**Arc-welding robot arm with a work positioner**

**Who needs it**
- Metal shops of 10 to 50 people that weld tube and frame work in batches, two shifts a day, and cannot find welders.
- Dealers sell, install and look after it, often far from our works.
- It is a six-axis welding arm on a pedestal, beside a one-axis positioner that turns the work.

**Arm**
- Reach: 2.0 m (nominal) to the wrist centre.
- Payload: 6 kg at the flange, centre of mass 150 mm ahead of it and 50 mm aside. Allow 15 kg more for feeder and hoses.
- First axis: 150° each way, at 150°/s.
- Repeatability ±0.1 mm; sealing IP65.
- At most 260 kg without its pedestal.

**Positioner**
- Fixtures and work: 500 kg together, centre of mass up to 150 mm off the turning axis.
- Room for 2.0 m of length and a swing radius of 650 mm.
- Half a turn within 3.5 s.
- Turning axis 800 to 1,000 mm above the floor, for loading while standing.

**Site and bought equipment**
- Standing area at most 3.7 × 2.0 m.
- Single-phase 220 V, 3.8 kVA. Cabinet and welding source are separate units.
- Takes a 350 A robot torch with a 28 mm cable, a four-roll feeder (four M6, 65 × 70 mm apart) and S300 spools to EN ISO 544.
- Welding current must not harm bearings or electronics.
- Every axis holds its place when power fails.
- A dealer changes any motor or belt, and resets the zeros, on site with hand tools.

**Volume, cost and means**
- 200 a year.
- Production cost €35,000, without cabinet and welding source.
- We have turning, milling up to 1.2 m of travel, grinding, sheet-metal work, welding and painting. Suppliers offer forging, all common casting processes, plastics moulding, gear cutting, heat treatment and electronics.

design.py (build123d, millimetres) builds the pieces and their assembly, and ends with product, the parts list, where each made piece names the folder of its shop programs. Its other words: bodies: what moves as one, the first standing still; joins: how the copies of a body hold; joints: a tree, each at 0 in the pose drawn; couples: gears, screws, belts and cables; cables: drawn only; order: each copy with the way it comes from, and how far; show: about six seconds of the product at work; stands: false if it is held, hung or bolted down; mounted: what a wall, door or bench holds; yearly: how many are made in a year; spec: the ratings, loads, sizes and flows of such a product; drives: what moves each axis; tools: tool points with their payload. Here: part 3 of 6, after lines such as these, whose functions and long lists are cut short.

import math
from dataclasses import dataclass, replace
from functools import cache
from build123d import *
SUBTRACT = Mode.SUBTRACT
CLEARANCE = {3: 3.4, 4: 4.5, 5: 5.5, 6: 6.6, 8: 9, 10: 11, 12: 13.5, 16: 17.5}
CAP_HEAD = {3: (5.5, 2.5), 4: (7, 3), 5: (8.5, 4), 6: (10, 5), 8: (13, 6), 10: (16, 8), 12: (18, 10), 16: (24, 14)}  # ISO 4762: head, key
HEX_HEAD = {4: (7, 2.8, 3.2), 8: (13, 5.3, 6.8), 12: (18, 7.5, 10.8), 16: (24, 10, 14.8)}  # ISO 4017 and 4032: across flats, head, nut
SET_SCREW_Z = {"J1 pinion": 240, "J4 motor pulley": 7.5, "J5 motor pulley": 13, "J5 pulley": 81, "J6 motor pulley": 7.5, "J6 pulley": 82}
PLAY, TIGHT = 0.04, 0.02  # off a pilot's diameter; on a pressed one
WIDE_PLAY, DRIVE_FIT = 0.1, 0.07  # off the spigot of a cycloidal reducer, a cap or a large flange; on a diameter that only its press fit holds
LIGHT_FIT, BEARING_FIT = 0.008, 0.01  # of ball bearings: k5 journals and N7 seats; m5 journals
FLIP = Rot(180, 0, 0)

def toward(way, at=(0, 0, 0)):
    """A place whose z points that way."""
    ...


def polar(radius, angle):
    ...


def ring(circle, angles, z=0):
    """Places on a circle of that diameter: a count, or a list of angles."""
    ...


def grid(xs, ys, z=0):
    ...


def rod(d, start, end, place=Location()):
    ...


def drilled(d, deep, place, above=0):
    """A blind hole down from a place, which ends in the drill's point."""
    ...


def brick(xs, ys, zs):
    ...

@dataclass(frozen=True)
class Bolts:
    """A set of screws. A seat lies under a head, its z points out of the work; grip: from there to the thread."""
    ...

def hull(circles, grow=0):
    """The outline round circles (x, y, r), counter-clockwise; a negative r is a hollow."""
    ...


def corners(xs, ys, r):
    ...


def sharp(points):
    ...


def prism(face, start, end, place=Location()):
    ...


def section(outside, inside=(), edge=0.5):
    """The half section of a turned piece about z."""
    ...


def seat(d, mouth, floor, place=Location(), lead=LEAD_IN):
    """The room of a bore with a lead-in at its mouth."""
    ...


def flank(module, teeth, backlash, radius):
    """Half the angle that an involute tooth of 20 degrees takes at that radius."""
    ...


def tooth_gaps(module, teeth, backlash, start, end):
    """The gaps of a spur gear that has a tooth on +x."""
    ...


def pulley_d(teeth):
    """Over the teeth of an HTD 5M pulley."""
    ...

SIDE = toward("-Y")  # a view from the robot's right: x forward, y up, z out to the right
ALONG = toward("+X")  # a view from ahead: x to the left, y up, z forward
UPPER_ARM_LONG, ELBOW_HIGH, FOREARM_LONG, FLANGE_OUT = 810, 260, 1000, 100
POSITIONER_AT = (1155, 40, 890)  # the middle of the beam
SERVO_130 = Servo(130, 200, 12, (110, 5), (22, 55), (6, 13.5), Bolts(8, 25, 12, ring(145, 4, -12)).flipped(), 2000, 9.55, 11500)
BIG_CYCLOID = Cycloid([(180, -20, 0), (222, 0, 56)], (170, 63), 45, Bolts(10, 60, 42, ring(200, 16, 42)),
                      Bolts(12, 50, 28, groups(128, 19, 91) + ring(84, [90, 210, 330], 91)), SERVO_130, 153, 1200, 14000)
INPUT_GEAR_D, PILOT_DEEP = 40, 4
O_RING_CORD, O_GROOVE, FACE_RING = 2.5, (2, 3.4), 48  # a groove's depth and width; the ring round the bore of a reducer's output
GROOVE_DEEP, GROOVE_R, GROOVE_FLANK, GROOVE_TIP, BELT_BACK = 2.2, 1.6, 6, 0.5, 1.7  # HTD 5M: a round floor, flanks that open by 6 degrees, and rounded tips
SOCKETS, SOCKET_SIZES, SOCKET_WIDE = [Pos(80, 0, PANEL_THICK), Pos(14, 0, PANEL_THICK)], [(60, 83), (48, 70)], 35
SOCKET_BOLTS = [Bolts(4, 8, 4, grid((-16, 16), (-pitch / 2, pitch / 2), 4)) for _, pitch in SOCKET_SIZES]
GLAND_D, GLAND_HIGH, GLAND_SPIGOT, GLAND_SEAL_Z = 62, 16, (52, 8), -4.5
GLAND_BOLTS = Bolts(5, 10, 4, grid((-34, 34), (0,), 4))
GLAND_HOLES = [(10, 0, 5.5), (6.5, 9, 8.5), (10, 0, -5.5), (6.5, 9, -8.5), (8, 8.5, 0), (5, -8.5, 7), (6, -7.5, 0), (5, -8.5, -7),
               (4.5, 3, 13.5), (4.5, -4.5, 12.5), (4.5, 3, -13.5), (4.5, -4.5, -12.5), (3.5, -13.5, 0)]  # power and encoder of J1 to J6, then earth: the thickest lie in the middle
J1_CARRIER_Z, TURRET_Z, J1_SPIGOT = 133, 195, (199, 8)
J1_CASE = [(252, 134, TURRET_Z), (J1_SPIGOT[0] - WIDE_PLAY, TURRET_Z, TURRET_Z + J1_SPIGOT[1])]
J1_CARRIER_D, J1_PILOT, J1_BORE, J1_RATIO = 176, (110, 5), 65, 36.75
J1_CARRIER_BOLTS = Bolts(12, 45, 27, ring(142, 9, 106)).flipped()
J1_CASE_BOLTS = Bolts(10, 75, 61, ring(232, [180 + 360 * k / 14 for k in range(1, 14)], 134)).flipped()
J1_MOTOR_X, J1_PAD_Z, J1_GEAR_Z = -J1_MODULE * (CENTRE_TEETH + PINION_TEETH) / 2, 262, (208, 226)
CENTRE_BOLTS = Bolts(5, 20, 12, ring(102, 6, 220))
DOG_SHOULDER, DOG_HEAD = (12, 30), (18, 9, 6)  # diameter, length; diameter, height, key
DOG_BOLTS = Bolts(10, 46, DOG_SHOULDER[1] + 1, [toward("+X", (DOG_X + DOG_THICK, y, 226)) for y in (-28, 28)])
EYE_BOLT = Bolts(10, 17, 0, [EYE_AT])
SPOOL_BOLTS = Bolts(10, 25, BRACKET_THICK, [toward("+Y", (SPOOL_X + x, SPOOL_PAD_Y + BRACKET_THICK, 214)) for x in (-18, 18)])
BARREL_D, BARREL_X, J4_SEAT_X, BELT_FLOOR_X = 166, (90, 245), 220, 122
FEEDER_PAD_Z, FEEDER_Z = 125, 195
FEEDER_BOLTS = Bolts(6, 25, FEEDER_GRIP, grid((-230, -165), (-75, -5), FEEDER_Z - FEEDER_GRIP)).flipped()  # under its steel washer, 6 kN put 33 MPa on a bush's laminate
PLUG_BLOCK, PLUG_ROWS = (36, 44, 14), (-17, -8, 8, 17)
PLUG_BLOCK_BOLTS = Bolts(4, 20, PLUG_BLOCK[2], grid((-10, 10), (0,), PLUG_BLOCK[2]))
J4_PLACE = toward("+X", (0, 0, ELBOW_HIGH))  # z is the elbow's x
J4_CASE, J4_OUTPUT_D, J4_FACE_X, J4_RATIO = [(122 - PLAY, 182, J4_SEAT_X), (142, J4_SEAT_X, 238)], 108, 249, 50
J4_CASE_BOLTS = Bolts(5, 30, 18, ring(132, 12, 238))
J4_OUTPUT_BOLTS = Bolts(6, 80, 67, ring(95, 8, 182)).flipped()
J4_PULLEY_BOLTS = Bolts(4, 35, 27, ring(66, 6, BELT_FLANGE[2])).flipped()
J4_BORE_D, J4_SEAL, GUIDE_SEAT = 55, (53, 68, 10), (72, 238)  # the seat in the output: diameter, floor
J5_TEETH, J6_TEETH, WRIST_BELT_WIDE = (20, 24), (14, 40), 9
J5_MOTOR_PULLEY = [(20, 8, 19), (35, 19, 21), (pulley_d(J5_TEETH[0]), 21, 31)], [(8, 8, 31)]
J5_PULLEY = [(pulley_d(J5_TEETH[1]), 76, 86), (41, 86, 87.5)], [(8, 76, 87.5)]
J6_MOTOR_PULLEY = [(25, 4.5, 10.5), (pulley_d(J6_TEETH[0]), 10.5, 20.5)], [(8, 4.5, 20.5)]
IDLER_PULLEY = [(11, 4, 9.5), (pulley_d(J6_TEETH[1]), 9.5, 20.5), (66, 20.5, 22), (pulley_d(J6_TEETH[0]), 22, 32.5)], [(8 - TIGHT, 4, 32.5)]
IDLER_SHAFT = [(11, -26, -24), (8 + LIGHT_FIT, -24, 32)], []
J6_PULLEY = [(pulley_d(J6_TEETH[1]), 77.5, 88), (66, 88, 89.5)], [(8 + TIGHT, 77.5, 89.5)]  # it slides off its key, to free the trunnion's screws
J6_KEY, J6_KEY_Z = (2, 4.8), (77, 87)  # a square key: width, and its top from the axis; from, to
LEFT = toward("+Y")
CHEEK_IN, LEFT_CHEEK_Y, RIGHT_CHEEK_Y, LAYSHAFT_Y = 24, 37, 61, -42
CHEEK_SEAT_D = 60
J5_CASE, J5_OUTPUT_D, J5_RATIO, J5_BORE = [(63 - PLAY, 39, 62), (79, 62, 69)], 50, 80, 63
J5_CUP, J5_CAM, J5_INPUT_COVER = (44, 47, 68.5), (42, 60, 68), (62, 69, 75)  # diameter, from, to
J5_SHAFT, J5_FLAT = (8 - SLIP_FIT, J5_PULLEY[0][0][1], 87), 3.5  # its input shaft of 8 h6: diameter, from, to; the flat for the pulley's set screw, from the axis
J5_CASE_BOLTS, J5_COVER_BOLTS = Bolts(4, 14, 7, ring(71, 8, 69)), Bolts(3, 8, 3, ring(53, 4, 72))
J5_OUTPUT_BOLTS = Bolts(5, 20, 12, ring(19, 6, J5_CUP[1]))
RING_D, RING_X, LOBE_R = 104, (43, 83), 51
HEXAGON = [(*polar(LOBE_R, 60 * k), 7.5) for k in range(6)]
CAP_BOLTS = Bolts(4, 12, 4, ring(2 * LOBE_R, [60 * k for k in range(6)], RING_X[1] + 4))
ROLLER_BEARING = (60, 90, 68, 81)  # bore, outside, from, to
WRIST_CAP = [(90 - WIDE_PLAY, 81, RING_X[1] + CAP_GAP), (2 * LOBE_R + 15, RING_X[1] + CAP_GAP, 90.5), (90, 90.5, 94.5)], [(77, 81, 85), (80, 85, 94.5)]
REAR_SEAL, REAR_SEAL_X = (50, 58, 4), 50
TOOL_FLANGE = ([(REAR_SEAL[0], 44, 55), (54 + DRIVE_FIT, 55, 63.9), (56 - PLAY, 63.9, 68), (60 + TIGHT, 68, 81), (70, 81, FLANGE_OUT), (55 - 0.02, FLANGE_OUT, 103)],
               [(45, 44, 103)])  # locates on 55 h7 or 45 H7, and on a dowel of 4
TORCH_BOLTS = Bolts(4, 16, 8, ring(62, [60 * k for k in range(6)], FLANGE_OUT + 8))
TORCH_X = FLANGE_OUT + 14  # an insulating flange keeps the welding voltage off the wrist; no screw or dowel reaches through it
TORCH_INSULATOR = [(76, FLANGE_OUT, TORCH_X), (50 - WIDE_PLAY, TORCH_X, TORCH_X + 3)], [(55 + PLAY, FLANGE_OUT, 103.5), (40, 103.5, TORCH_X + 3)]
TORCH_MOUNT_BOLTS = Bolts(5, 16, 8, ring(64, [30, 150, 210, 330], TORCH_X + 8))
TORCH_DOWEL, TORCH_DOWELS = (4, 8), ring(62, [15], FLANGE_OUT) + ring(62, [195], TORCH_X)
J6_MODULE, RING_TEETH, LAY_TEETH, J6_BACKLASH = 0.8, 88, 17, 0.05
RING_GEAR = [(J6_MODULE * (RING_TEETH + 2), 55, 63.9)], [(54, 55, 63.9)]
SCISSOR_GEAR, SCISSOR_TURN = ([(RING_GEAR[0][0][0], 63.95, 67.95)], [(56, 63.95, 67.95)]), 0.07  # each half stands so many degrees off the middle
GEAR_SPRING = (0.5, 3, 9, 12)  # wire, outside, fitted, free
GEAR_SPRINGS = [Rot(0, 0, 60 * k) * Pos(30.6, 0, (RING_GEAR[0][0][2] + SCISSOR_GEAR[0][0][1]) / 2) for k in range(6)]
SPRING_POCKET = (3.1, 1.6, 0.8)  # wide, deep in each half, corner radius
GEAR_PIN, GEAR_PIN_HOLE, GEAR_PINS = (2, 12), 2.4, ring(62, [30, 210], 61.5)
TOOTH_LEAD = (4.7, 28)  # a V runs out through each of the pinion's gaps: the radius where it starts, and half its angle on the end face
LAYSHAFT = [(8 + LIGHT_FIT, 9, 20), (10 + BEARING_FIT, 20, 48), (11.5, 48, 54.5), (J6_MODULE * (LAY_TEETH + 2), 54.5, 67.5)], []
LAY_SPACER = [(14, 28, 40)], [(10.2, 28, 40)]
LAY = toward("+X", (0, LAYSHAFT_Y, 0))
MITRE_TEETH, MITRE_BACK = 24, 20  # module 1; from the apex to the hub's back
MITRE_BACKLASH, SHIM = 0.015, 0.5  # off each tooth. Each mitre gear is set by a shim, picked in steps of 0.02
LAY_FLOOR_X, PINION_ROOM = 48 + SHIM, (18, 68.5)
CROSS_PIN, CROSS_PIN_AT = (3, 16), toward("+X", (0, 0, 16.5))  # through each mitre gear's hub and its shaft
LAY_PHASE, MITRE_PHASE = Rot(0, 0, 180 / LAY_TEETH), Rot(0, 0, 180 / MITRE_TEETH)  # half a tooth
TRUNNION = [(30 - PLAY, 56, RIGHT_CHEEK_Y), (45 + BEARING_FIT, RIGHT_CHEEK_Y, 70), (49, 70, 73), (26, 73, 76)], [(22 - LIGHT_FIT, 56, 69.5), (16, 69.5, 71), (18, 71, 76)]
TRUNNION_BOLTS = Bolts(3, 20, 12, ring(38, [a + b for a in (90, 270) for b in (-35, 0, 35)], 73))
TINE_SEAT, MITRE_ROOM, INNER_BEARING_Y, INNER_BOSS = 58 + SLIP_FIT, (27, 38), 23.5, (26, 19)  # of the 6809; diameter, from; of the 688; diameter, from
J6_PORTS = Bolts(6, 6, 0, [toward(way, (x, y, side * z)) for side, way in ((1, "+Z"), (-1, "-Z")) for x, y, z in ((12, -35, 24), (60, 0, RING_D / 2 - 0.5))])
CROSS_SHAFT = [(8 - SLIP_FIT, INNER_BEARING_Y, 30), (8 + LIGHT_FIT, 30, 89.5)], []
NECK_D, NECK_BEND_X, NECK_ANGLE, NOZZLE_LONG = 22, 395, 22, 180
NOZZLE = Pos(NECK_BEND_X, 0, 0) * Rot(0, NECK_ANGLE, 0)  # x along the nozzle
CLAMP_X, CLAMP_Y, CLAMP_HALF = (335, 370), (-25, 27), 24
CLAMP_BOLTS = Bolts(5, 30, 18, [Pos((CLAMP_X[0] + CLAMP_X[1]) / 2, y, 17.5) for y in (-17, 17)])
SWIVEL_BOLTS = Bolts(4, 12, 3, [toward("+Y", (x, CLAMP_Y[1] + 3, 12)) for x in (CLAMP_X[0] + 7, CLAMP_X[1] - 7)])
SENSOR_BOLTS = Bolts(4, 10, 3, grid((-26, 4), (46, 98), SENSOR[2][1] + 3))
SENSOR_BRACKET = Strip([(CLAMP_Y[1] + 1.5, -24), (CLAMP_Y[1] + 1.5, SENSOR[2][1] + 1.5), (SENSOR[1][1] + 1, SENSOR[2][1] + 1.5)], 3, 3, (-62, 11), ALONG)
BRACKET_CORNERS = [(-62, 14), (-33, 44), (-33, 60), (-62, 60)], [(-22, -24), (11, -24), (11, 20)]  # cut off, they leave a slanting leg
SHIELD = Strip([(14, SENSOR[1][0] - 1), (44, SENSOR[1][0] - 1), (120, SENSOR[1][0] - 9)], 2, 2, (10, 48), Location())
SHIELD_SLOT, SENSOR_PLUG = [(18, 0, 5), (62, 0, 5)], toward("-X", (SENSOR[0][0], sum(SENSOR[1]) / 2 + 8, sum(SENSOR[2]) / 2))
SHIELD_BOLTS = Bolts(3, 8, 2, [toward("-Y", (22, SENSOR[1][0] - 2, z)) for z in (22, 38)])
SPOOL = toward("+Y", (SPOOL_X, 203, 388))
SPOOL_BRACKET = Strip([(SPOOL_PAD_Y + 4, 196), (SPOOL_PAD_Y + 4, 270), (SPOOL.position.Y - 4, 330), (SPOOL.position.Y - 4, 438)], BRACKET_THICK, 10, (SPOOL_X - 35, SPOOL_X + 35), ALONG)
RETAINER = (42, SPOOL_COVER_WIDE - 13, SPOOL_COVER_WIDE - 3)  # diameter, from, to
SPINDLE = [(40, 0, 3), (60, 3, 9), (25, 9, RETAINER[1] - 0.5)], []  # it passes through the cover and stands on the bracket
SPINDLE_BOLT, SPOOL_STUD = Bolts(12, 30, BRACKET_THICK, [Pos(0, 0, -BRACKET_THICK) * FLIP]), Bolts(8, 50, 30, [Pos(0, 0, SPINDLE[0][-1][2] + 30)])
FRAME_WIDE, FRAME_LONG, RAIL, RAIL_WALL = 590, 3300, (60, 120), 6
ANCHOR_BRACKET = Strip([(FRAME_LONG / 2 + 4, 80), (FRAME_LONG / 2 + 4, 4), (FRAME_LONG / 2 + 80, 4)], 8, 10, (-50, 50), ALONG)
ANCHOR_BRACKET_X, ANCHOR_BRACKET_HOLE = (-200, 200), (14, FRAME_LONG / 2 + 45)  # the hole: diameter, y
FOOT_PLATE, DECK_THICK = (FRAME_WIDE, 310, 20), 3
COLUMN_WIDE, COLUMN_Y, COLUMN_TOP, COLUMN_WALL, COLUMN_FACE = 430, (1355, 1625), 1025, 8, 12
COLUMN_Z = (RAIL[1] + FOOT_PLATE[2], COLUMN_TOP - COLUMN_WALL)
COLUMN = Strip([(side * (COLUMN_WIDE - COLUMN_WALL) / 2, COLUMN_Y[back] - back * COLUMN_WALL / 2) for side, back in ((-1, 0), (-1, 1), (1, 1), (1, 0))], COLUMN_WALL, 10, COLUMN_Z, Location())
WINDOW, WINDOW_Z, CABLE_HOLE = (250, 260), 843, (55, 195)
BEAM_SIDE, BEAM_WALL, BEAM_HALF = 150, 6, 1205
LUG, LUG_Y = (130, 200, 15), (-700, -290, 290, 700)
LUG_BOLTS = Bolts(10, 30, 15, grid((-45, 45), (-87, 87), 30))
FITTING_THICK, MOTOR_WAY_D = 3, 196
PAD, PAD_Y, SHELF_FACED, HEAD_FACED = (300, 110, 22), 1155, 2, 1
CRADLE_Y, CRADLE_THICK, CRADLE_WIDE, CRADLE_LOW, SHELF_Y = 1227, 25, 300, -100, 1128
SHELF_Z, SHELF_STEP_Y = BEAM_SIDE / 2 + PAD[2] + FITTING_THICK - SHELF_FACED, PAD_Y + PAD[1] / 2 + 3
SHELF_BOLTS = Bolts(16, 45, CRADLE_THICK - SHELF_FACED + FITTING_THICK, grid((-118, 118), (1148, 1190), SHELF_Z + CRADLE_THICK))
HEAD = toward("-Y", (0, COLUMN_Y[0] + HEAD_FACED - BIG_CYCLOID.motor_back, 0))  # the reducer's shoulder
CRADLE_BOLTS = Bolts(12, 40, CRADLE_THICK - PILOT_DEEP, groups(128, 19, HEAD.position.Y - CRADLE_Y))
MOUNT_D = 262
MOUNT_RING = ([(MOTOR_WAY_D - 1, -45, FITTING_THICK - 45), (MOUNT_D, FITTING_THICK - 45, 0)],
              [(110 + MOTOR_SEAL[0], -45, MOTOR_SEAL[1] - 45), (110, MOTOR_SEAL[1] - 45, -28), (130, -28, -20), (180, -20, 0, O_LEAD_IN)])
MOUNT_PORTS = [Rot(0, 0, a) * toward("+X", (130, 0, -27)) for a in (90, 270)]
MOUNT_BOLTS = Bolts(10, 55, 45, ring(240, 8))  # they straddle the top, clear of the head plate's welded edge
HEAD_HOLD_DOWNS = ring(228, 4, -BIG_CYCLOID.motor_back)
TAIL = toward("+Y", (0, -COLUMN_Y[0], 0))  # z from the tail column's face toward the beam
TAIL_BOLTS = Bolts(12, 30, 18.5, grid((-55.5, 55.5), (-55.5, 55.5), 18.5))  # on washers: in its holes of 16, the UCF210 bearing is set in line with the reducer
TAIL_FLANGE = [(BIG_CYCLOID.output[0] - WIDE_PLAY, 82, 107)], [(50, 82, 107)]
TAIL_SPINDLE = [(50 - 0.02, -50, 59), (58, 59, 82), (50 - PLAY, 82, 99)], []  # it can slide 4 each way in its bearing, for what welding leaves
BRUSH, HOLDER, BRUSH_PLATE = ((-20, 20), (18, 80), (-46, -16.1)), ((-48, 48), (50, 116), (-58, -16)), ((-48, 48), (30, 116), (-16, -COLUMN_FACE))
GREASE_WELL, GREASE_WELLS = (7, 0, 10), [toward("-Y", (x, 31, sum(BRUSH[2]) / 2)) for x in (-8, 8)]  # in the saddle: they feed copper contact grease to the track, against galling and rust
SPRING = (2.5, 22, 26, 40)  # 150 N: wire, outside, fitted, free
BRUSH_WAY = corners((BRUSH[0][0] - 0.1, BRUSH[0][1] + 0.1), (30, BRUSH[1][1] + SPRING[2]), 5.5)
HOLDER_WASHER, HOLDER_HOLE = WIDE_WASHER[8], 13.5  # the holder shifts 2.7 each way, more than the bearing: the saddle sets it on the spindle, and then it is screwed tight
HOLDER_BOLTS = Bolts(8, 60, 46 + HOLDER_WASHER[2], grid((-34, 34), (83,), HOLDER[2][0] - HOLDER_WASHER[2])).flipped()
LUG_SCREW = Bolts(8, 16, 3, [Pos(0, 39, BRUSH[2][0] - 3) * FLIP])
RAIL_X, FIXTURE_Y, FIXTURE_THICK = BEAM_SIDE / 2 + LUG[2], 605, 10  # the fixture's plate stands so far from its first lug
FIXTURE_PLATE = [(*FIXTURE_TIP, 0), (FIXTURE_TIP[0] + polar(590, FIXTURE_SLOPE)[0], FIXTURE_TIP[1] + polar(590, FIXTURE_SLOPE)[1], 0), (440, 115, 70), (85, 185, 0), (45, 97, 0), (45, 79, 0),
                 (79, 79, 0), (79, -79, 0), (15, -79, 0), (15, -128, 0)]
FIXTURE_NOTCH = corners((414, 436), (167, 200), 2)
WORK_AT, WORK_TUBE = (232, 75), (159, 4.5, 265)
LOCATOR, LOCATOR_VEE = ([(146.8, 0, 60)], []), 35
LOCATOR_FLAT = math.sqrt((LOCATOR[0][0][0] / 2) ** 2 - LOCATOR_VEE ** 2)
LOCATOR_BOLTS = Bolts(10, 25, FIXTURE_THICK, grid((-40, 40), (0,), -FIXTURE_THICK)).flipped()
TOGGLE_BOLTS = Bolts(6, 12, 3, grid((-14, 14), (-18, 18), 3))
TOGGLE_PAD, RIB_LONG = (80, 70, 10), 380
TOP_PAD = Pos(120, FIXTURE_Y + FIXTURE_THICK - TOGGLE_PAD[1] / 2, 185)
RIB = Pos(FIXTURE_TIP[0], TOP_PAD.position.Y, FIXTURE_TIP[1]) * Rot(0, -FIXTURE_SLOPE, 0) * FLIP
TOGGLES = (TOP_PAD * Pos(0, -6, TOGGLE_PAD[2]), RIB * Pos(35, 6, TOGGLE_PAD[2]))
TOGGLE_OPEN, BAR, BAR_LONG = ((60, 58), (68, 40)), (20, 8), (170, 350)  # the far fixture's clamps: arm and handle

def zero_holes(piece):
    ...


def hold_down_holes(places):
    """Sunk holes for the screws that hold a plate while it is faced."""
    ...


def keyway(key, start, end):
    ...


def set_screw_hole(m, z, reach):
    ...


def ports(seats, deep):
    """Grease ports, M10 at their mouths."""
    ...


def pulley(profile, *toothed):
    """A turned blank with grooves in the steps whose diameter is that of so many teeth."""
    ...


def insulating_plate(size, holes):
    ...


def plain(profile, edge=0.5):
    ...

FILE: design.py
def make_idler_shaft():
    return plain(IDLER_SHAFT, 0.3)


def make_idler_pulley():
    return pulley(IDLER_PULLEY, *J6_TEETH)


def make_j6_pulley():
    with BuildPart() as wheel:
        add(pulley(J6_PULLEY, J6_TEETH[1]))
        add(keyway(J6_KEY, *J6_PULLEY[1][0][1:]), mode=SUBTRACT)
        across = toward("+Y", (0, 0, SET_SCREW_Z["J6 pulley"]))  # a set screw, sunk through a groove
        add([rod(4, 0, 12, across), rod(CLEARANCE[4], 12, 40, across)], mode=SUBTRACT)
    return wheel.part


def clamped_pulley(name, profile, teeth):
    with BuildPart() as wheel:
        add(pulley(profile, teeth))
        add(set_screw_hole(3, SET_SCREW_Z[name], 14), mode=SUBTRACT)
    return wheel.part


def make_j5_motor_pulley():
    return clamped_pulley("J5 motor pulley", J5_MOTOR_PULLEY, J5_TEETH[0])


def make_j5_pulley():
    with BuildPart() as wheel:
        add(pulley(J5_PULLEY, J5_TEETH[1]))
        across = toward("+X", (0, 0, SET_SCREW_Z["J5 pulley"]))  # a set screw, sunk through a groove, bears on the shaft's flat
        add([rod(3, 0, 12, across), rod(CLEARANCE[3], 12, 25, across)], mode=SUBTRACT)
    return wheel.part


def make_j6_motor_pulley():
    return clamped_pulley("J6 motor pulley", J6_MOTOR_PULLEY, J6_TEETH[0])


# ================================================================ Wrist
@cache
def wrist_body(stock=0):
    with BuildPart() as body:
        add(Solid.revolve(hull([(RING_X[0], 0, 0), (72, 0, 0), (72, RING_D / 2, 0), (RING_X[0] + 9, RING_D / 2 - 9, 9)]), 360, Axis.X))
        add(prism(hull(HEXAGON, 1), 68, RING_X[1] + stock, ALONG))
        add([prism(hull([(0, 0, 32), (50, -26, 6), (50, 26, 6)]), -CHEEK_IN, -LEFT_CHEEK_Y, SIDE), rod(CHEEK_SEAT_D, CHEEK_IN + 2, LEFT_CHEEK_Y + stock, LEFT)])
        add(prism(hull([(0, 0, 27), (67, -13, 6), (67, 13, 6)]), CHEEK_IN, RIGHT_CHEEK_Y - 2, SIDE))
        add([rod(52, CHEEK_IN + 2, RIGHT_CHEEK_Y + stock, SIDE), rod(33, -29 - stock, 0, LAY), rod(*INNER_BOSS, CHEEK_IN + 2, SIDE)])
    return body.part


@cache
def wrist_room():
    """The core: the gap between the cheeks, and the ring's bore."""
    with BuildPart() as room:
        add([brick((-60, RING_X[0]), (-CHEEK_IN, CHEEK_IN), (-70, 70)) - rod(*INNER_BOSS, CHEEK_IN + 2, SIDE), rod(46, RING_X[0] - 5, 120, ALONG), rod(70, 58, 120, ALONG)])
    return room.part


def make_wrist_housing():
    bore, outside, start, _ = ROLLER_BEARING
    with BuildPart() as housing:
        add(wrist_body())
        add(wrist_room(), mode=SUBTRACT)
        add([seat(outside, RING_X[1], start, ALONG), rod(78, REAR_SEAL_X + REAR_SEAL[2], start, ALONG), *CAP_BOLTS.moved(ALONG).tapped()], mode=SUBTRACT)
        add([seat(REAR_SEAL[1], REAR_SEAL_X + REAR_SEAL[2], REAR_SEAL_X, ALONG), rod(53, RING_X[0], REAR_SEAL_X, ALONG)], mode=SUBTRACT)
        add([seat(26 - LIGHT_FIT, -29, LAY_FLOOR_X, LAY), rod(PINION_ROOM[0], LAY_FLOOR_X, PINION_ROOM[1], LAY)], mode=SUBTRACT)  # two 6000 bearings, and the pinion's room
        add([seat(TRUNNION[0][0][0] + PLAY, RIGHT_CHEEK_Y, TRUNNION[0][0][1] - 0.5, SIDE), rod(*MITRE_ROOM, 56, SIDE), *TRUNNION_BOLTS.moved(SIDE).tapped()], mode=SUBTRACT)
        add([rod(16 - LIGHT_FIT, INNER_BEARING_Y, MITRE_ROOM[1], SIDE), rod(13, INNER_BEARING_Y - 1, INNER_BEARING_Y, SIDE)], mode=SUBTRACT)
        add([*(rod(J6_PORTS.m, -20, 4, s) for s in J6_PORTS.seats), *zero_holes("Wrist housing")], mode=SUBTRACT)
        add([seat(J5_OUTPUT_D, LEFT_CHEEK_Y, LEFT_CHEEK_Y - 2, LEFT), *J5_OUTPUT_BOLTS.moved(LEFT).tapped(11)], mode=SUBTRACT)
    return housing.part


def make_wrist_cap():
    with BuildPart() as cap:
        revolve(section(*WRIST_CAP), Axis.Z)
        add(prism(hull(HEXAGON, -0.3), 80, 95), mode=Mode.INTERSECT)
        add(CAP_BOLTS.clearance(4), mode=SUBTRACT)
    return cap.part


def make_tool_flange():
    with BuildPart() as flange:
        revolve(section(*TOOL_FLANGE), Axis.Z)
        add(TORCH_BOLTS.tapped(), mode=SUBTRACT)  # six M4, 10 deep
        add([torch_dowel_hole(0), *zero_holes("Tool flange")], mode=SUBTRACT)
    return flange.part


def torch_dowel_hole(k):
    return drilled(TORCH_DOWEL[0], 5, TORCH_DOWELS[k]) + drilled(TORCH_DOWEL[0], 5, TORCH_DOWELS[k] * FLIP)


def make_torch_insulator():
    with BuildPart() as flange:
        revolve(section(*TORCH_INSULATOR), Axis.Z)
        add([*TORCH_BOLTS.clearance(7), *TORCH_MOUNT_BOLTS.tapped(TORCH_X - FLANGE_OUT), torch_dowel_hole(0), torch_dowel_hole(1)], mode=SUBTRACT)
    return flange.part


def spring_pockets(side):
    """Their outlines in the ring gear (1) or its loose half (-1). Each spring bears on one half with one end, and on the other with the other."""
    wide, _, corner = SPRING_POCKET
    ends = (side * (GEAR_SPRING[2] / 2 + 0.5), -side * (GEAR_SPRING[2] / 2 + 1.5))
    return [hull(corners((-wide / 2, wide / 2), ends, corner)).moved(Rot(0, 0, -side * SCISSOR_TURN) * p) for p in GEAR_SPRINGS]


def gear_half(profile, side, edge):
    with BuildPart() as gear:
        revolve(section(*profile, edge), Axis.Z) if edge else add(rod(*profile[0][0]) - rod(*profile[1][0]))
        add(tooth_gaps(J6_MODULE, RING_TEETH, J6_BACKLASH, *profile[0][0][1:]), mode=SUBTRACT)
        add([prism(outline, -SPRING_POCKET[1], SPRING_POCKET[1]) for outline in spring_pockets(side)], mode=SUBTRACT)
        add([rod(GEAR_PIN[0] if side > 0 else GEAR_PIN_HOLE, -8, 8, Rot(0, 0, -side * SCISSOR_TURN) * p) for p in GEAR_PINS], mode=SUBTRACT)
    return gear.part


def make_ring_gear():
    return gear_half(RING_GEAR, 1, 0.3)


def make_scissor_gear():
    return gear_half(SCISSOR_GEAR, -1, 0)


def coil_spring(wire, d, fitted, _):
    with BuildPart() as spring:
        add(rod(d, 0, fitted) - rod(d - 2 * wire, 0, fitted))
    return spring.part


def make_gear_spring():
    return coil_spring(*GEAR_SPRING)


def pin_hole(place=Location()):
    return rod(CROSS_PIN[0], -9, 9, place * CROSS_PIN_AT)


def tooth_leads(long=3.5):
    """The V that points the teeth, in each gap at the pinion's end."""
    (start, angle), end = TOOTH_LEAD, LAYSHAFT[0][-1][2]
    wide, deep = long * math.tan(math.radians(angle)), long * math.sin(math.radians(angle))
    mouth = Wire.make_polygon([(start + long, -wide, end), (start + long, wide, end), (start + long, 0, end - deep)])
    return [Solid.make_loft([mouth, Vertex(start, 0, end)], ruled=True).moved(LAY_PHASE * Rot(0, 0, 360 * k / LAY_TEETH)) for k in range(LAY_TEETH)]


def make_layshaft():
    with BuildPart() as shaft:
        revolve(section(*LAYSHAFT, 0.3), Axis.Z)
        add(tooth_gaps(J6_MODULE, LAY_TEETH, J6_BACKLASH, *LAYSHAFT[0][-1][1:]), mode=SUBTRACT)
        add([*tooth_leads(), pin_hole(LAY_PHASE.inverse())], mode=SUBTRACT)
    return shaft.part


def make_layshaft_spacer():
    return plain(LAY_SPACER, 0.3)


def make_trunnion():
    with BuildPart() as trunnion:
        revolve(section(*TRUNNION, 0.3), Axis.Z)
        add(TRUNNION_BOLTS.clearance(), mode=SUBTRACT)
    return trunnion.part


def key_outline(less=0):
    r = J6_KEY[0] / 2
    return hull([(0, J6_KEY_Z[0] + r, r), (0, J6_KEY_Z[1] - r, r)], -less)


def make_cross_shaft():
    with BuildPart() as shaft:
        revolve(section(*CROSS_SHAFT, 0.3), Axis.Z)
        add([prism(key_outline(), J6_KEY[1] - J6_KEY[0], 6, ALONG), pin_hole(Pos(0, 0, -LAYSHAFT_Y))], mode=SUBTRACT)
    return shaft.part


# ================================================================ Sensor mount and spool holder
def clamp_half(side):
    with BuildPart() as half:
        add(brick(CLAMP_X, CLAMP_Y, (side * 0.5, side * CLAMP_HALF)))
        add(rod(NECK_D, *CLAMP_X, ALONG), mode=SUBTRACT)
        add([*CLAMP_BOLTS.clearance(7), *SWIVEL_BOLTS.tapped()] if side > 0 else CLAMP_BOLTS.tapped(), mode=SUBTRACT)
    return half.part


def make_sensor_clamp():
    return clamp_half(1)


def make_clamp_cap():
    return clamp_half(-1)


def make_sensor_bracket():
    """In the nozzle's frame: one leg on the clamp, the other, drilled with a grid, on the sensor's front."""
    z = SENSOR_BRACKET.path[-1][1]
    with BuildPart() as bracket:
        add(SENSOR_BRACKET.solid())
        add([prism(sharp(corner), -120, 0, SIDE) for corner in BRACKET_CORNERS], mode=SUBTRACT)
        add([*SENSOR_BOLTS.clearance(), *SWIVEL_BOLTS.moved(NOZZLE.inverse()).clearance()], mode=SUBTRACT)
        add([rod(5.5, z - 2, z + 2, p) for p in grid((-23, -11, 1), (58, 72, 86))], mode=SUBTRACT)
    return bracket.part


def make_spatter_shield():
    start, _, along = SHIELD.legs()[-1]
    blade = Location(Plane(start + Vector(0, 0, sum(SHIELD.span) / 2), x_dir=along, z_dir=(along.Y, -along.X, 0)))
    with BuildPart() as shield:
        add(SHIELD.solid())
        add([*SHIELD_BOLTS.clearance(), prism(hull(SHIELD_SLOT), -2, 2, blade)], mode=SUBTRACT)
    return shield.part


def make_spool_bracket():
    with BuildPart() as bracket:
        add(SPOOL_BRACKET.solid())
        add([*SPOOL_BOLTS.clearance(), *SPINDLE_BOLT.moved(SPOOL).clearance()], mode=SUBTRACT)
    return bracket.part


def make_spool_spindle():
    with BuildPart() as spindle:
        revolve(section(*SPINDLE), Axis.Z)
        add([*SPINDLE_BOLT.tapped(), *SPOOL_STUD.tapped()], mode=SUBTRACT)
    return spindle.part


def make_spool_retainer():
    _, start, end = RETAINER
    with BuildPart() as nut:
        add(rod(*RETAINER))
        add([rod(SPOOL_STUD.m, start, end), *(rod(4.5, start, end, p) for p in ring(28, 2))], mode=SUBTRACT)  # its thread, and two holes for a pin spanner
    return nut.part


# ================================================================ Positioner
def box_section(wide, high, wall):
    with BuildSketch() as tube:
        RectangleRounded(wide, high, 2 * wall)
        RectangleRounded(wide - 2 * wall, high - 2 * wall, wall, mode=SUBTRACT)
    return tube.sketch


def frame_tube(long, mitred):
    """Along z, that long on its +x side."""
    with BuildPart() as tube:
        extrude(box_section(*RAIL, RAIL_WALL), long / 2, both=True)
        if mitred:
            w = RAIL[0] / 2
            add([prism(sharp([(w, s * long / 2), (-w, s * (long / 2 - 2 * w)), (-w, s * long / 2)]), -RAIL[1], RAIL[1], SIDE) for s in (1, -1)], mode=SUBTRACT)
    return tube.part


def make_frame_rail():
    return frame_tube(FRAME_LONG, True)


def make_frame_end():
    return frame_tube(FRAME_WIDE, True)


def make_cross_member():
    return frame_tube(FRAME_WIDE - 2 * RAIL[0], False)


def plate(wide, long, thick, corner=0):
    with BuildPart() as piece:
        with BuildSketch():
            RectangleRounded(wide, long, corner) if corner else Rectangle(wide, long)
        extrude(amount=thick)
    return piece.part


def make_deck():
    return plate(FRAME_WIDE - 24, FRAME_LONG / 2 - FOOT_PLATE[1], DECK_THICK)


def make_foot_plate():
    return plate(*FOOT_PLATE)


def make_anchor_bracket():
    d, y = ANCHOR_BRACKET_HOLE
    with BuildPart() as bracket:
        add(ANCHOR_BRACKET.solid())
        add(rod(d, -1, ANCHOR_BRACKET.thick + 1, Pos(0, y, 0)), mode=SUBTRACT)
    return bracket.part


def make_column_shell():
    back = toward("-Y", (0, COLUMN_Y[1], 0))
    with BuildPart() as shell:
        add(COLUMN.solid())
        w, h = WINDOW[0] / 2, WINDOW[1] / 2
        add([prism(hull(corners((-w, w), (WINDOW_Z - h, WINDOW_Z + h), 20)), -1, 10, back), rod(CABLE_HOLE[0], -1, 10, back * Pos(0, CABLE_HOLE[1], 0))], mode=SUBTRACT)
        add([rod(5, -1, 10, back * Pos(a * (w + 12), WINDOW_Z + b * (h + 12), 0)) for a in (-1, 0, 1) for b in (-1, 0, 1) if a or b], mode=SUBTRACT)  # M5, for a lid
    return shell.part


def column_face():
    return brick((COLUMN_WALL - COLUMN_WIDE / 2, COLUMN_WIDE / 2 - COLUMN_WALL), (COLUMN_Y[0], COLUMN_Y[0] + COLUMN_FACE), COLUMN_Z)


def make_head_plate():
    place = Pos(0, 0, POSITIONER_AT[2]) * HEAD
    with BuildPart() as face:
        add(column_face())
        add([rod(MOTOR_WAY_D, -70, -40, place), rod(MOUNT_D + 4, -BIG_CYCLOID.motor_back, -40, place), *MOUNT_BOLTS.moved(place).tapped(COLUMN_FACE)], mode=SUBTRACT)
        add(hold_down_holes(place * p for p in HEAD_HOLD_DOWNS), mode=SUBTRACT)
    return face.part


def make_tail_plate():
    place = Rot(0, 0, 180) * Pos(0, 0, POSITIONER_AT[2]) * TAIL
    with BuildPart() as face:
        add(column_face())
        add([rod(60, -20, 5, place), *TAIL_BOLTS.moved(place).tapped(COLUMN_FACE), *HOLDER_BOLTS.moved(place).tapped(COLUMN_FACE)], mode=SUBTRACT)
    return face.part


def make_column_top():
    x, r, front = COLUMN_WIDE / 2, COLUMN.radius + COLUMN_WALL, COLUMN_Y[0] + 2  # set back for its weld
    with BuildPart() as top:
        extrude(hull([(-x, front, 0), (x, front, 0), (x - r, COLUMN_Y[1] - r, r), (r - x, COLUMN_Y[1] - r, r)]), COLUMN_WALL)
    return top.part


def make_reducer_mount():
    with BuildPart() as mount:
        revolve(section(*MOUNT_RING), Axis.Z)
        add([*MOUNT_BOLTS.clearance(), *BIG_CYCLOID.case_bolts.tapped(), *SERVO_130.bolts.moved(Pos(0, 0, -BIG_CYCLOID.motor_back)).tapped(), *ports(MOUNT_PORTS, 78)], mode=SUBTRACT)
        add(zero_holes("Reducer mount"), mode=SUBTRACT)
    return mount.part


def make_fitting_ring():
    _, start, end = MOUNT_RING[0][0]
    with BuildPart() as wedge:  # drawn parallel
        add(rod(MOUNT_D, start, end))
        add([rod(MOTOR_WAY_D, start, end), *MOUNT_BOLTS.clearance()], mode=SUBTRACT)
    return wedge.part


def make_fitting_plate():
    top = SHELF_Z + SHELF_FACED
    with BuildPart() as wedge:  # drawn parallel
        add(brick((-PAD[0] / 2, PAD[0] / 2), (SHELF_Y, PAD_Y + PAD[1] / 2), (top - FITTING_THICK, top)))
        add(SHELF_BOLTS.clearance(), mode=SUBTRACT)
    return wedge.part


def make_cradle_plate():
    x, (d, face) = CRADLE_WIDE / 2, BIG_CYCLOID.output
    with BuildPart() as cradle:
        add(prism(hull([(40 - x, CRADLE_LOW + 40, 40), (x - 40, CRADLE_LOW + 40, 40), (x, SHELF_Z, 0), (-x, SHELF_Z, 0)]), -CRADLE_Y - CRADLE_THICK, -CRADLE_Y, SIDE))
        add([seat(d, face - PILOT_DEEP, face, HEAD), *CRADLE_BOLTS.moved(HEAD).clearance(), *zero_holes("Cradle plate")], mode=SUBTRACT)
    return cradle.part


def make_cradle_shelf():
    with BuildPart() as shelf:
        add(brick((-CRADLE_WIDE / 2, CRADLE_WIDE / 2), (SHELF_Y, CRADLE_Y + CRADLE_THICK), (SHELF_Z, SHELF_Z + CRADLE_THICK)))
        add([brick((-CRADLE_WIDE, CRADLE_WIDE), (SHELF_Y, SHELF_STEP_Y), (SHELF_Z, SHELF_Z + SHELF_FACED)), *SHELF_BOLTS.clearance()], mode=SUBTRACT)
    return shelf.part


def make_tail_flange():
    with BuildPart() as flange:
        revolve(section(*TAIL_FLANGE), Axis.Z)
        add(CRADLE_BOLTS.moved(TAIL.inverse() * Rot(0, 0, 180) * HEAD).tapped(CRADLE_THICK), mode=SUBTRACT)
    return flange.part


def make_tail_spindle():
    return plain(TAIL_SPINDLE)


def make_return_brush():
    with BuildPart() as brush:
        add(brick(*BRUSH))
        add([rod(50, *BRUSH[2]), *LUG_SCREW.tapped(), *(rod(*GREASE_WELL, p) for p in GREASE_WELLS)], mode=SUBTRACT)
    return brush.part


def holder_holes():
    return [rod(HOLDER_HOLE, -HOLDER_BOLTS.grip, 0, s) for s in HOLDER_BOLTS.seats]


def make_brush_holder():
    with BuildPart() as holder:
        add(brick(*HOLDER))
        add([prism(hull(BRUSH_WAY), BRUSH[2][0] - 0.1, 0), *holder_holes()], mode=SUBTRACT)
    return holder.part


def make_brush_plate():
    return insulating_plate(BRUSH_PLATE, holder_holes())


def make_brush_spring():
    return coil_spring(*SPRING)


def make_beam():
    with BuildPart() as beam:
        extrude(box_section(BEAM_SIDE, BEAM_SIDE, BEAM_WALL), BEAM_HALF, both=True)
    return beam.part


def make_beam_cap():
    with BuildPart() as cap:
        add(plate(BEAM_SIDE - 4, BEAM_SIDE - 4, BEAM_WALL, 10))
        Hole(3.5)  # vent
    return cap.part


def make_beam_pad():
    with BuildPart() as pad:
        add(plate(*PAD).moved(Pos(0, PAD_Y, BEAM_SIDE / 2)))
        add(SHELF_BOLTS.tapped(PAD[2]), mode=SUBTRACT)
    return pad.part


def make_beam_gusset():
    with BuildPart() as gusset:
        extrude(sharp([(0, -130), (10, -130), (70, -10), (70, 0), (0, 0)]), 6, both=True)
    return gusset.part


def make_beam_lug():
    with BuildPart() as lug_:
        add(plate(*LUG, 15))
        add(LUG_BOLTS.tapped(LUG[2]), mode=SUBTRACT)
    return lug_.part


def make_fixture_rail():
    span, w, h, waist = LUG_Y[1] - LUG_Y[0], LUG[0] / 2, LUG[1] / 2, 62
    top = [(FIXTURE_Y, waist), (span + w, waist), (span + w, h), (span - w, h), (span - w, waist), (w, waist), (w, h), (-w, h)]
    with BuildPart() as rail:
        extrude(sharp(top + [(y, -z) for y, z in top[::-1]]), LUG[2])
        fillet([e for e in rail.edges().filter_by(Axis.Z) if e.center().X < FIXTURE_Y - 1], 12)
        add([hole for y in (0, span) for hole in LUG_BOLTS.moved(Pos(y, 0, -LUG[2])).clearance()], mode=SUBTRACT)
    return rail.part

def make_fixture_plate():
    with BuildPart() as board:
        extrude(hull(FIXTURE_PLATE), -FIXTURE_THICK)
        add([*LOCATOR_BOLTS.moved(Pos(*WORK_AT, 0)).clearance(), prism(hull(FIXTURE_NOTCH), -FIXTURE_THICK, 0)], mode=SUBTRACT)
    return board.part


def make_toggle_pad():
    with BuildPart() as pad:
        add(plate(*TOGGLE_PAD))
        add(TOGGLE_BOLTS.moved(TOP_PAD.inverse() * TOGGLES[0]).tapped(TOGGLE_PAD[2]), mode=SUBTRACT)
    return pad.part


def make_fixture_rib():
    with BuildPart() as rib:
        add(plate(RIB_LONG, *TOGGLE_PAD[1:]).moved(Pos(RIB_LONG / 2, 0, 0)))
        add(TOGGLE_BOLTS.moved(RIB.inverse() * TOGGLES[1]).tapped(TOGGLE_PAD[2]), mode=SUBTRACT)
    return rib.part


def make_work_locator():
    with BuildPart() as locator:
        revolve(section(*LOCATOR, 3), Axis.Z)
        add([brick((-50, 50), (LOCATOR_FLAT, 90), (-1, 70)), *LOCATOR_BOLTS.tapped()], mode=SUBTRACT)
    return locator.part


def clamp_bar(long):
    with BuildPart() as bar:
        add(brick((-14, long - 14), (-BAR[0] / 2, BAR[0] / 2), (0, BAR[1])))
        Hole(CLEARANCE[8] / 2)
    return bar.part


def make_short_clamp_bar():
    return clamp_bar(BAR_LONG[0])


def make_long_clamp_bar():
    return clamp_bar(BAR_LONG[1])


def make_workpiece():
    """A tube with a grille on its end."""
    d, wall, long = WORK_TUBE
    with BuildPart() as work:
        with BuildSketch(Plane.XY.offset(long)):
            with GridLocations(46, 22, 3, 6):
                Rectangle(41, 17)
            Circle(d / 2 - 7, mode=Mode.INTERSECT)
        cells = extrude(amount=3, mode=Mode.PRIVATE)
        add([rod(d, 0, long) - rod(d - 2 * wall, 0, long), rod(d - 2, long, long + 3)])
        add([cell for cell in cells.solids() if cell.volume > 600], mode=SUBTRACT)
    return work.part


# ================================================================ Bought parts
def hexagon(flats, start, end):
    return prism(sharp([polar(flats / math.sqrt(3), 60 * k) for k in range(6)]), start, end)


def make_cap_screw(m, long):
    head, key = CAP_HEAD[m]
    with BuildPart() as screw:
        add([rod(m, -long, 0), rod(head, 0, m)])
        add(hexagon(key, 0.45 * m, m), mode=SUBTRACT)
    return screw.part


def make_hex_bolt(m, long):
    with BuildPart() as bolt:
        add([rod(m, -long, 0), hexagon(HEX_HEAD[m][0], 0, HEX_HEAD[m][1])])
    return bolt.part


def make_set_screw(m, long):
    with BuildPart() as screw:
        add(rod(m, -long, 0))
        add(hexagon(m / 2, -0.39 * long, 0), mode=SUBTRACT)
    return screw.part


def make_nut(m):
    with BuildPart() as nut:
        add(hexagon(HEX_HEAD[m][0], 0, HEX_HEAD[m][2]))
        Hole(m / 2)
    return nut.part


def make_ring(bore, outside, wide, edge=0):
    """A washer, a seal, a standoff or one ring of a bearing."""
    with BuildPart() as piece:
        revolve(section([(outside, 0, wide)], [(bore, 0, wide)], edge), Axis.Z) if edge else add(rod(outside, 0, wide) - rod(bore, 0, wide))
    return piece.part


def make_race(bore, outside, wide, outer, share=0.32):
    middle = round(bore + share * (outside - bore), 1)
    return make_ring(middle + 0.4, outside, wide, 0.3) if outer else make_ring(bore, middle, wide, 0.3)


def make_ball_race(bore, outside, wide, outer):
    band, play = round(bore + 0.7 * (outside - bore), 1), 0.02 * outer
    with BuildPart() as race:
        add(make_race(bore, outside, wide, outer))
        add(rod(band + play, 0.3 * wide - play, 0.7 * wide + play) - rod(bore + 1, 0, wide), mode=SUBTRACT if outer else Mode.ADD)
    return race.part


def make_pin(d, long):
    with BuildPart() as pin:
        add(rod(d, 0, long))
    return pin.part


def make_shoulder_screw():
    (d, long), (head, high, key) = DOG_SHOULDER, DOG_HEAD
    with BuildPart() as screw:
        add([rod(DOG_BOLTS.m, -DOG_BOLTS.length, 0), rod(d - 0.02, -long, 0), rod(head, 0, high)])
        add(hexagon(key, high / 2, high), mode=SUBTRACT)
    return screw.part


def make_stud():
    return plain(([(SPOOL_STUD.m, -SPOOL_STUD.length, 0)], []))


def make_knurled_nut():
    return plain(([(16, 0, 10.4), (32, 10.4, 18.4)], [(SPOOL_STUD.m, 0, 18.4)]), 0.2)


def make_spring_pin():
    return make_ring(1.8, CROSS_PIN[0] + 0.08, CROSS_PIN[1])


def make_coiled_pin():
    return make_ring(1.2, GEAR_PIN[0] + 0.06, GEAR_PIN[1])


def make_key():
    with BuildPart() as key:
        add(prism(key_outline(0.005), J6_KEY[1] - J6_KEY[0], J6_KEY[1], ALONG))
    return key.part


def make_o_ring(bore, cord):
    with BuildPart() as seal:
        Torus((bore + cord) / 2, cord / 2)
    return seal.part


def o_groove(spigot, z):
    return rod(spigot + 2, z - O_GROOVE[1] / 2, z + O_GROOVE[1] / 2) - rod(spigot - 2 * O_GROOVE[0], z - 5, z + 5)


def plugs(servo):
    """The mouths of the power and the encoder plug, z out along their leads."""
    if servo.frame == 40:
        return [toward("-X", (-18, y, -0.9 * servo.long)) for y in (5, -5)]  # the outlets of its flying leads
    out = 46 if servo.frame > 100 else 14
    return [toward("+Y", (0, servo.frame / 2 + out * k, -servo.long * z)) for k, z in ((1, 0.6), (0.5, 0.89))]


def rotor_steps(servo):
    """Encoder disc, brake disc and magnets on the shaft."""
    d, f, long = servo.shaft[0], servo.frame, servo.long
    marks = [round(-long * k) for k in (0.94, 0.9, 0.88, 0.74, 0.69, 0.6, 0.14)] + [servo.shaft[1]]
    return [(size, a, b) for size, a, b in zip((d, round(0.5 * f), d, round(0.65 * f), d, round(0.5 * f), d), marks, marks[1:])]


def make_servo_case(servo):
    h, back, head = servo.frame / 2, -round(0.8 * servo.long), CAP_HEAD[servo.bolts.m][0]
    relief = servo.bolts.seats[0].position.X - head / 2 - 1
    with BuildPart() as case:
        add(prism(hull(corners((-h, h), (-h, h), h / 5)), back, 0))
        add([prism(hull(corners((a * relief, a * 2 * h), (b * relief, b * 2 * h), head / 2)), back, -servo.flange) for a in (1, -1) for b in (1, -1)], mode=SUBTRACT)
        if servo.frame > 100:  # cooling ribs
            add([brick((h - 4, h), (y - 2.5, y + 2.5), (back, -servo.flange - 8)).moved(Rot(0, 0, a)) for a in (0, 180, 270) for y in range(-25, 26, 10)], mode=SUBTRACT)
            add(brick((-26, 26), (h - 5, h + 10), (-0.73 * servo.long, -0.47 * servo.long)))
        revolve(section([(round(0.84 * servo.frame), -servo.long, back + 1)], edge=h / 10), Axis.Z)
        revolve(section([(servo.spigot[0] - PLAY, -1, servo.spigot[1])]), Axis.Z)
        add([rod(min(32, 0.23 * servo.frame) * k, -h * 0.75, 0, p) for p, k in zip(plugs(servo), (1, 0.8))])
        add([*servo.bolts.clearance(), *(rod(d + 0.1 + (d > servo.shaft[0]), a - 0.5, b + 0.5) for d, a, b in rotor_steps(servo))], mode=SUBTRACT)
    return case.part


def shaft_end(servo):
    return Bolts(6, 25, 10, [Pos(0, 0, servo.shaft[1] + 10)])


def make_servo_rotor(servo):
    (d, long), (wide, top) = servo.shaft, servo.key
    with BuildPart() as rotor:
        add([rod(size - 0.01, a, b) for size, a, b in rotor_steps(servo)])
        if wide:
            add(brick((0, top), (0.01 - wide / 2, wide / 2 - 0.01), (servo.spigot[1] + 3, long - 2)))
        else:
            add(brick((top, d), (-d, d), (4, long)), mode=SUBTRACT)
        if servo.frame > 100:
            add(shaft_end(servo).tapped(20), mode=SUBTRACT)
    return rotor.part


def make_cycloid_case(unit):
    (spigot, back, _), (d, face) = unit.case[0], unit.output
    with BuildPart() as case:
        revolve(section([(spigot - WIDE_PLAY, back, 0), *unit.case[1:]], [(d - 9.6, back, 4), (d + 0.4, 4, unit.case[-1][2])]), Axis.Z)
        add([o_groove(spigot, back / 2), *unit.case_bolts.clearance(unit.case[1][2] - unit.case_bolts.grip)], mode=SUBTRACT)
    return case.part


def make_cycloid_output(unit):
    (_, back, _), (d, face) = unit.case[0], unit.output
    with BuildPart() as carrier:
        revolve(section([(d - 10, back + 1, 4.2), (d - PLAY, 4.2, face)], [(INPUT_GEAR_D + 1, back + 1, face)]), Axis.Z)
        add(unit.output_bolts.tapped(unit.output_bolts.depth), mode=SUBTRACT)
        add(rod(FACE_RING + 2 * O_GROOVE[1], face - O_GROOVE[0], face) - rod(FACE_RING, 0, face), mode=SUBTRACT)
    return carrier.part


def make_input_gear(unit):
    """From the motor's face."""
    d, long = unit.servo.shaft
    with BuildPart() as gear:
        revolve(section([(INPUT_GEAR_D, 7, long + 30)], [(d, 7, long), (CLEARANCE[6], long, long + 10), (12, long + 10, long + 30)]), Axis.Z)
        add(keyway(unit.servo.key, 0, long), mode=SUBTRACT)
    return gear.part


def make_j1_reducer_case():
    with BuildPart() as case:
        revolve(section(J1_CASE, [(J1_CARRIER_D + 0.4, J1_CASE[0][1], J1_CASE[1][2])]), Axis.Z)
        add([o_groove(J1_SPIGOT[0], TURRET_Z + 4), *J1_CASE_BOLTS.clearance()], mode=SUBTRACT)
    return case.part


def make_j1_reducer_carrier():
    low = J1_CARRIER_Z - J1_PILOT[1]
    with BuildPart() as carrier:
        revolve(section([(J1_PILOT[0] - PLAY, low, J1_CARRIER_Z), (J1_CARRIER_D, J1_CARRIER_Z, 200)], [(J1_BORE, low, 170), (117, 170, 200)]), Axis.Z)
        add(J1_CARRIER_BOLTS.tapped(J1_CARRIER_BOLTS.depth), mode=SUBTRACT)
    return carrier.part


def make_j1_reducer_input():
    with BuildPart() as sun:
        revolve(section([(116, 170.5, J1_GEAR_Z[0])], [(70, 170.5, 203.5), (80, 203.5, J1_GEAR_Z[0])]), Axis.Z)
        add(CENTRE_BOLTS.tapped(CENTRE_BOLTS.depth), mode=SUBTRACT)
    return sun.part


def make_j4_reducer_case():
    with BuildPart() as case:
        revolve(section(J4_CASE, [(J4_OUTPUT_D + 0.4, J4_CASE[0][1], J4_CASE[-1][2])]), Axis.Z)
        add(J4_CASE_BOLTS.clearance(), mode=SUBTRACT)
    return case.part


J4_CAM = (82, 195, 215)  # the wave generator's cam with its thin bearing: diameter, from, to


def make_j4_reducer_output():
    (d, start, end), back, (bore, floor) = J4_CAM, J4_CASE[0][1], GUIDE_SEAT
    with BuildPart() as output:
        revolve(section([(J4_OUTPUT_D - PLAY, back, J4_FACE_X)], [(75, back, floor - 1.5), (60, floor - 1.5, floor), (bore, floor, J4_FACE_X)], 0.3), Axis.Z)
        add([rod(d + 0.1, start - 0.1, end + 0.1), *J4_OUTPUT_BOLTS.clearance()], mode=SUBTRACT)
    return output.part


def make_j4_wave_generator():
    with BuildPart() as sleeve:
        revolve(section([(74, BELT_FLOOR_X, J4_CAM[1]), J4_CAM, (74, J4_CAM[2], 236)], [(60, BELT_FLOOR_X, 125.5), (J4_BORE_D, 125.5, 236)]), Axis.Z)
        add(J4_PULLEY_BOLTS.tapped(J4_PULLEY_BOLTS.depth), mode=SUBTRACT)
    return sleeve.part


def make_j5_reducer_case():
    with BuildPart() as case:
        revolve(section(J5_CASE, [(J5_OUTPUT_D + 0.4, J5_CASE[0][1], 50.2), (J5_CUP[0] + 0.4, 50.2, J5_CASE[1][2])]), Axis.Z)
        add([*J5_CASE_BOLTS.clearance(), *J5_COVER_BOLTS.tapped(J5_COVER_BOLTS.depth)], mode=SUBTRACT)
    return case.part


def make_j5_reducer_output():
    """The inner ring of the crossed roller bearing, with the flexspline's cup."""
    d, floor, mouth = J5_CUP
    with BuildPart() as output:
        revolve(section([(J5_OUTPUT_D - PLAY, LEFT_CHEEK_Y - 2, 50), (d, 50, mouth)], edge=0.3), Axis.Z)
        add([rod(J5_CAM[0] + 0.1, floor, mouth), *J5_OUTPUT_BOLTS.clearance()], mode=SUBTRACT)
    return output.part


def make_j5_wave_generator():
    d, start, end = J5_SHAFT
    with BuildPart() as shaft:
        revolve(section([J5_CAM, (12, J5_CAM[2], start), J5_SHAFT]), Axis.Z)
        add(brick((J5_FLAT, d), (-d, d), (start + 1, end)), mode=SUBTRACT)
    return shaft.part


def make_j5_input_cover():
    """It holds the bearings of the wave generator's shaft."""
    with BuildPart() as cover:
        revolve(section([J5_INPUT_COVER], [(12 + PLAY, *J5_INPUT_COVER[1:])]), Axis.Z)
        add(J5_COVER_BOLTS.clearance(3), mode=SUBTRACT)
    return cover.part


def make_belt(a, b, teeth, wide, middle):
    """Round two pulleys at (x, y)."""
    wheels = [(*at, pulley_d(t) / 2 + 0.02) for at, t in zip((a, b), teeth)]
    with BuildPart() as belt:
        extrude(hull(wheels, BELT_BACK).moved(Pos(0, 0, middle)), wide / 2, both=True)
        extrude(hull(wheels).moved(Pos(0, 0, middle)), wide, both=True, mode=SUBTRACT)
    return belt.part


def make_mitre_gear():
    """Straight teeth of module 1, toward the apex at the origin."""
    r, slant = MITRE_TEETH / 2, math.sqrt(0.5)
    virtual = MITRE_TEETH / slant

    def point(rise, side, z):
        half = math.pi / MITRE_TEETH - flank(1, virtual, MITRE_BACKLASH, virtual / 2 + rise) / slant
        return Vector(*polar(z * (r + rise * slant) / (r - rise * slant), 180 / MITRE_TEETH + side * math.degrees(half)), z)

    rises = (-1.25, -0.6, 0, 0.55, 1.3)
    gap = Solid.make_loft([Wire.make_polygon([point(h, -1, z) for h in rises] + [point(h, 1, z) for h in rises[::-1]]) for z in (7, 14)], ruled=True)
    blank = [(4, 9.6), (7.6, 9.6), (9.1, 8.1), (r + slant, r - slant), (10, 14), (8, 14), (8, MITRE_BACK - 1), (5.2, MITRE_BACK - 1), (5.2, MITRE_BACK), (4, MITRE_BACK)]
    with BuildPart() as gear:
        revolve(sharp([(x, 0, z) for x, z in blank]), Axis.Z)
        add([gap.moved(Rot(0, 0, 360 * k / MITRE_TEETH)) for k in range(MITRE_TEETH)], mode=SUBTRACT)
        add(pin_hole(), mode=SUBTRACT)
    return gear.part


def make_socket(k):
    cut, pitch = (v / 2 for v in SOCKET_SIZES[k])
    with BuildPart() as socket:
        add(prism(hull(corners((-21.5, 21.5), (-pitch - 5, pitch + 5), 3)), 0, 4))
        add([prism(hull(corners((-20, 20), (-cut - 6, cut + 6), 5)), 4, 29), prism(hull(corners((-17, 17), (1 - cut, cut - 1), 4)), -16, 0)])
        add([rod(7, -28.5, 28.5, toward("+X", (0, y, 16))) for y in (8 - cut, cut - 8)])
        add([prism(hull(corners((-17, 17), (-cut - 2, cut + 2), 3)), 18, 30), *SOCKET_BOLTS[k].clearance(4)], mode=SUBTRACT)
    return socket.part


def make_gland():
    with BuildPart() as gland:
        (left, right), r, (spigot, long) = (s.position.X for s in GLAND_BOLTS.seats), GLAND_D / 2, GLAND_SPIGOT
        add(prism(hull([(left, 0, 7), (0, -1, r - 1), (right, 0, 7), (0, 1, r - 1)]), 0, GLAND_BOLTS.grip))
        revolve(section([(spigot - WIDE_PLAY, -long, GLAND_HIGH)]), Axis.Z)
        add([o_groove(spigot, GLAND_SEAL_Z), *GLAND_BOLTS.clearance(), *(rod(d + 0.1, -long, GLAND_HIGH, Pos(x, y, 0)) for d, x, y in GLAND_HOLES)], mode=SUBTRACT)
    return gland.part


def make_plug_block():
    with BuildPart() as block:
        add(plate(*PLUG_BLOCK, 2))
        add(PLUG_BLOCK_BOLTS.clearance(), mode=SUBTRACT)
    return block.part


def make_grommet(hole, wall, bore):
    with BuildPart() as grommet:
        revolve(section([(hole, -wall, 0), (hole + 8, 0, 5)], [(bore, -wall, 5)]), Axis.Z)
    return grommet.part


def make_eye_bolt():
    with BuildPart() as eye:
        add([rod(10, -EYE_BOLT.length, 0), Solid.make_cone(12.5, 8, 9)])
        add(Solid.make_torus(17.5, 5).moved(Pos(0, 0, 24) * Rot(0, 90, 0)))
    return eye.part


FEEDER_MOTOR_AT = Pos(-172, -50, 0)


def make_feeder():
    with BuildPart() as feeder:
        add(prism(hull(corners((-245, -70), (-88, 30), 8)), FEEDER_Z, FEEDER_Z + 14))
        add([prism(hull(corners((-215, -130), (-85, -16), 14)), FEEDER_Z + 14, 282), rod(66, 280, 292, FEEDER_MOTOR_AT), rod(76, 286, 293, FEEDER_MOTOR_AT)])  # worm gear case, and the motor's foot
        revolve(section([(72, 290, 390), (77, 390, 436), (20, 436, 441)], edge=1.5).moved(FEEDER_MOTOR_AT), Axis(FEEDER_MOTOR_AT.position, (0, 0, 1)))
        add(prism(hull(corners((-240, -75), (FEEDER_Z + 10, 300), 10)), 9, 18, SIDE))
        add([rod(38, -10, 10, SIDE * p) for p in grid((-185, -125), (ELBOW_HIGH - 19.5, ELBOW_HIGH + 19.5))])  # four drive rolls
        add([rod(38, -90, -35, J4_PLACE), rod(24, -262, -225, J4_PLACE), rod(12, 290, 335, Pos(-222, -10, 0))])  # outlet, inlet, pressure knob
        add(FEEDER_BOLTS.tapped(14), mode=SUBTRACT)
    return feeder.part
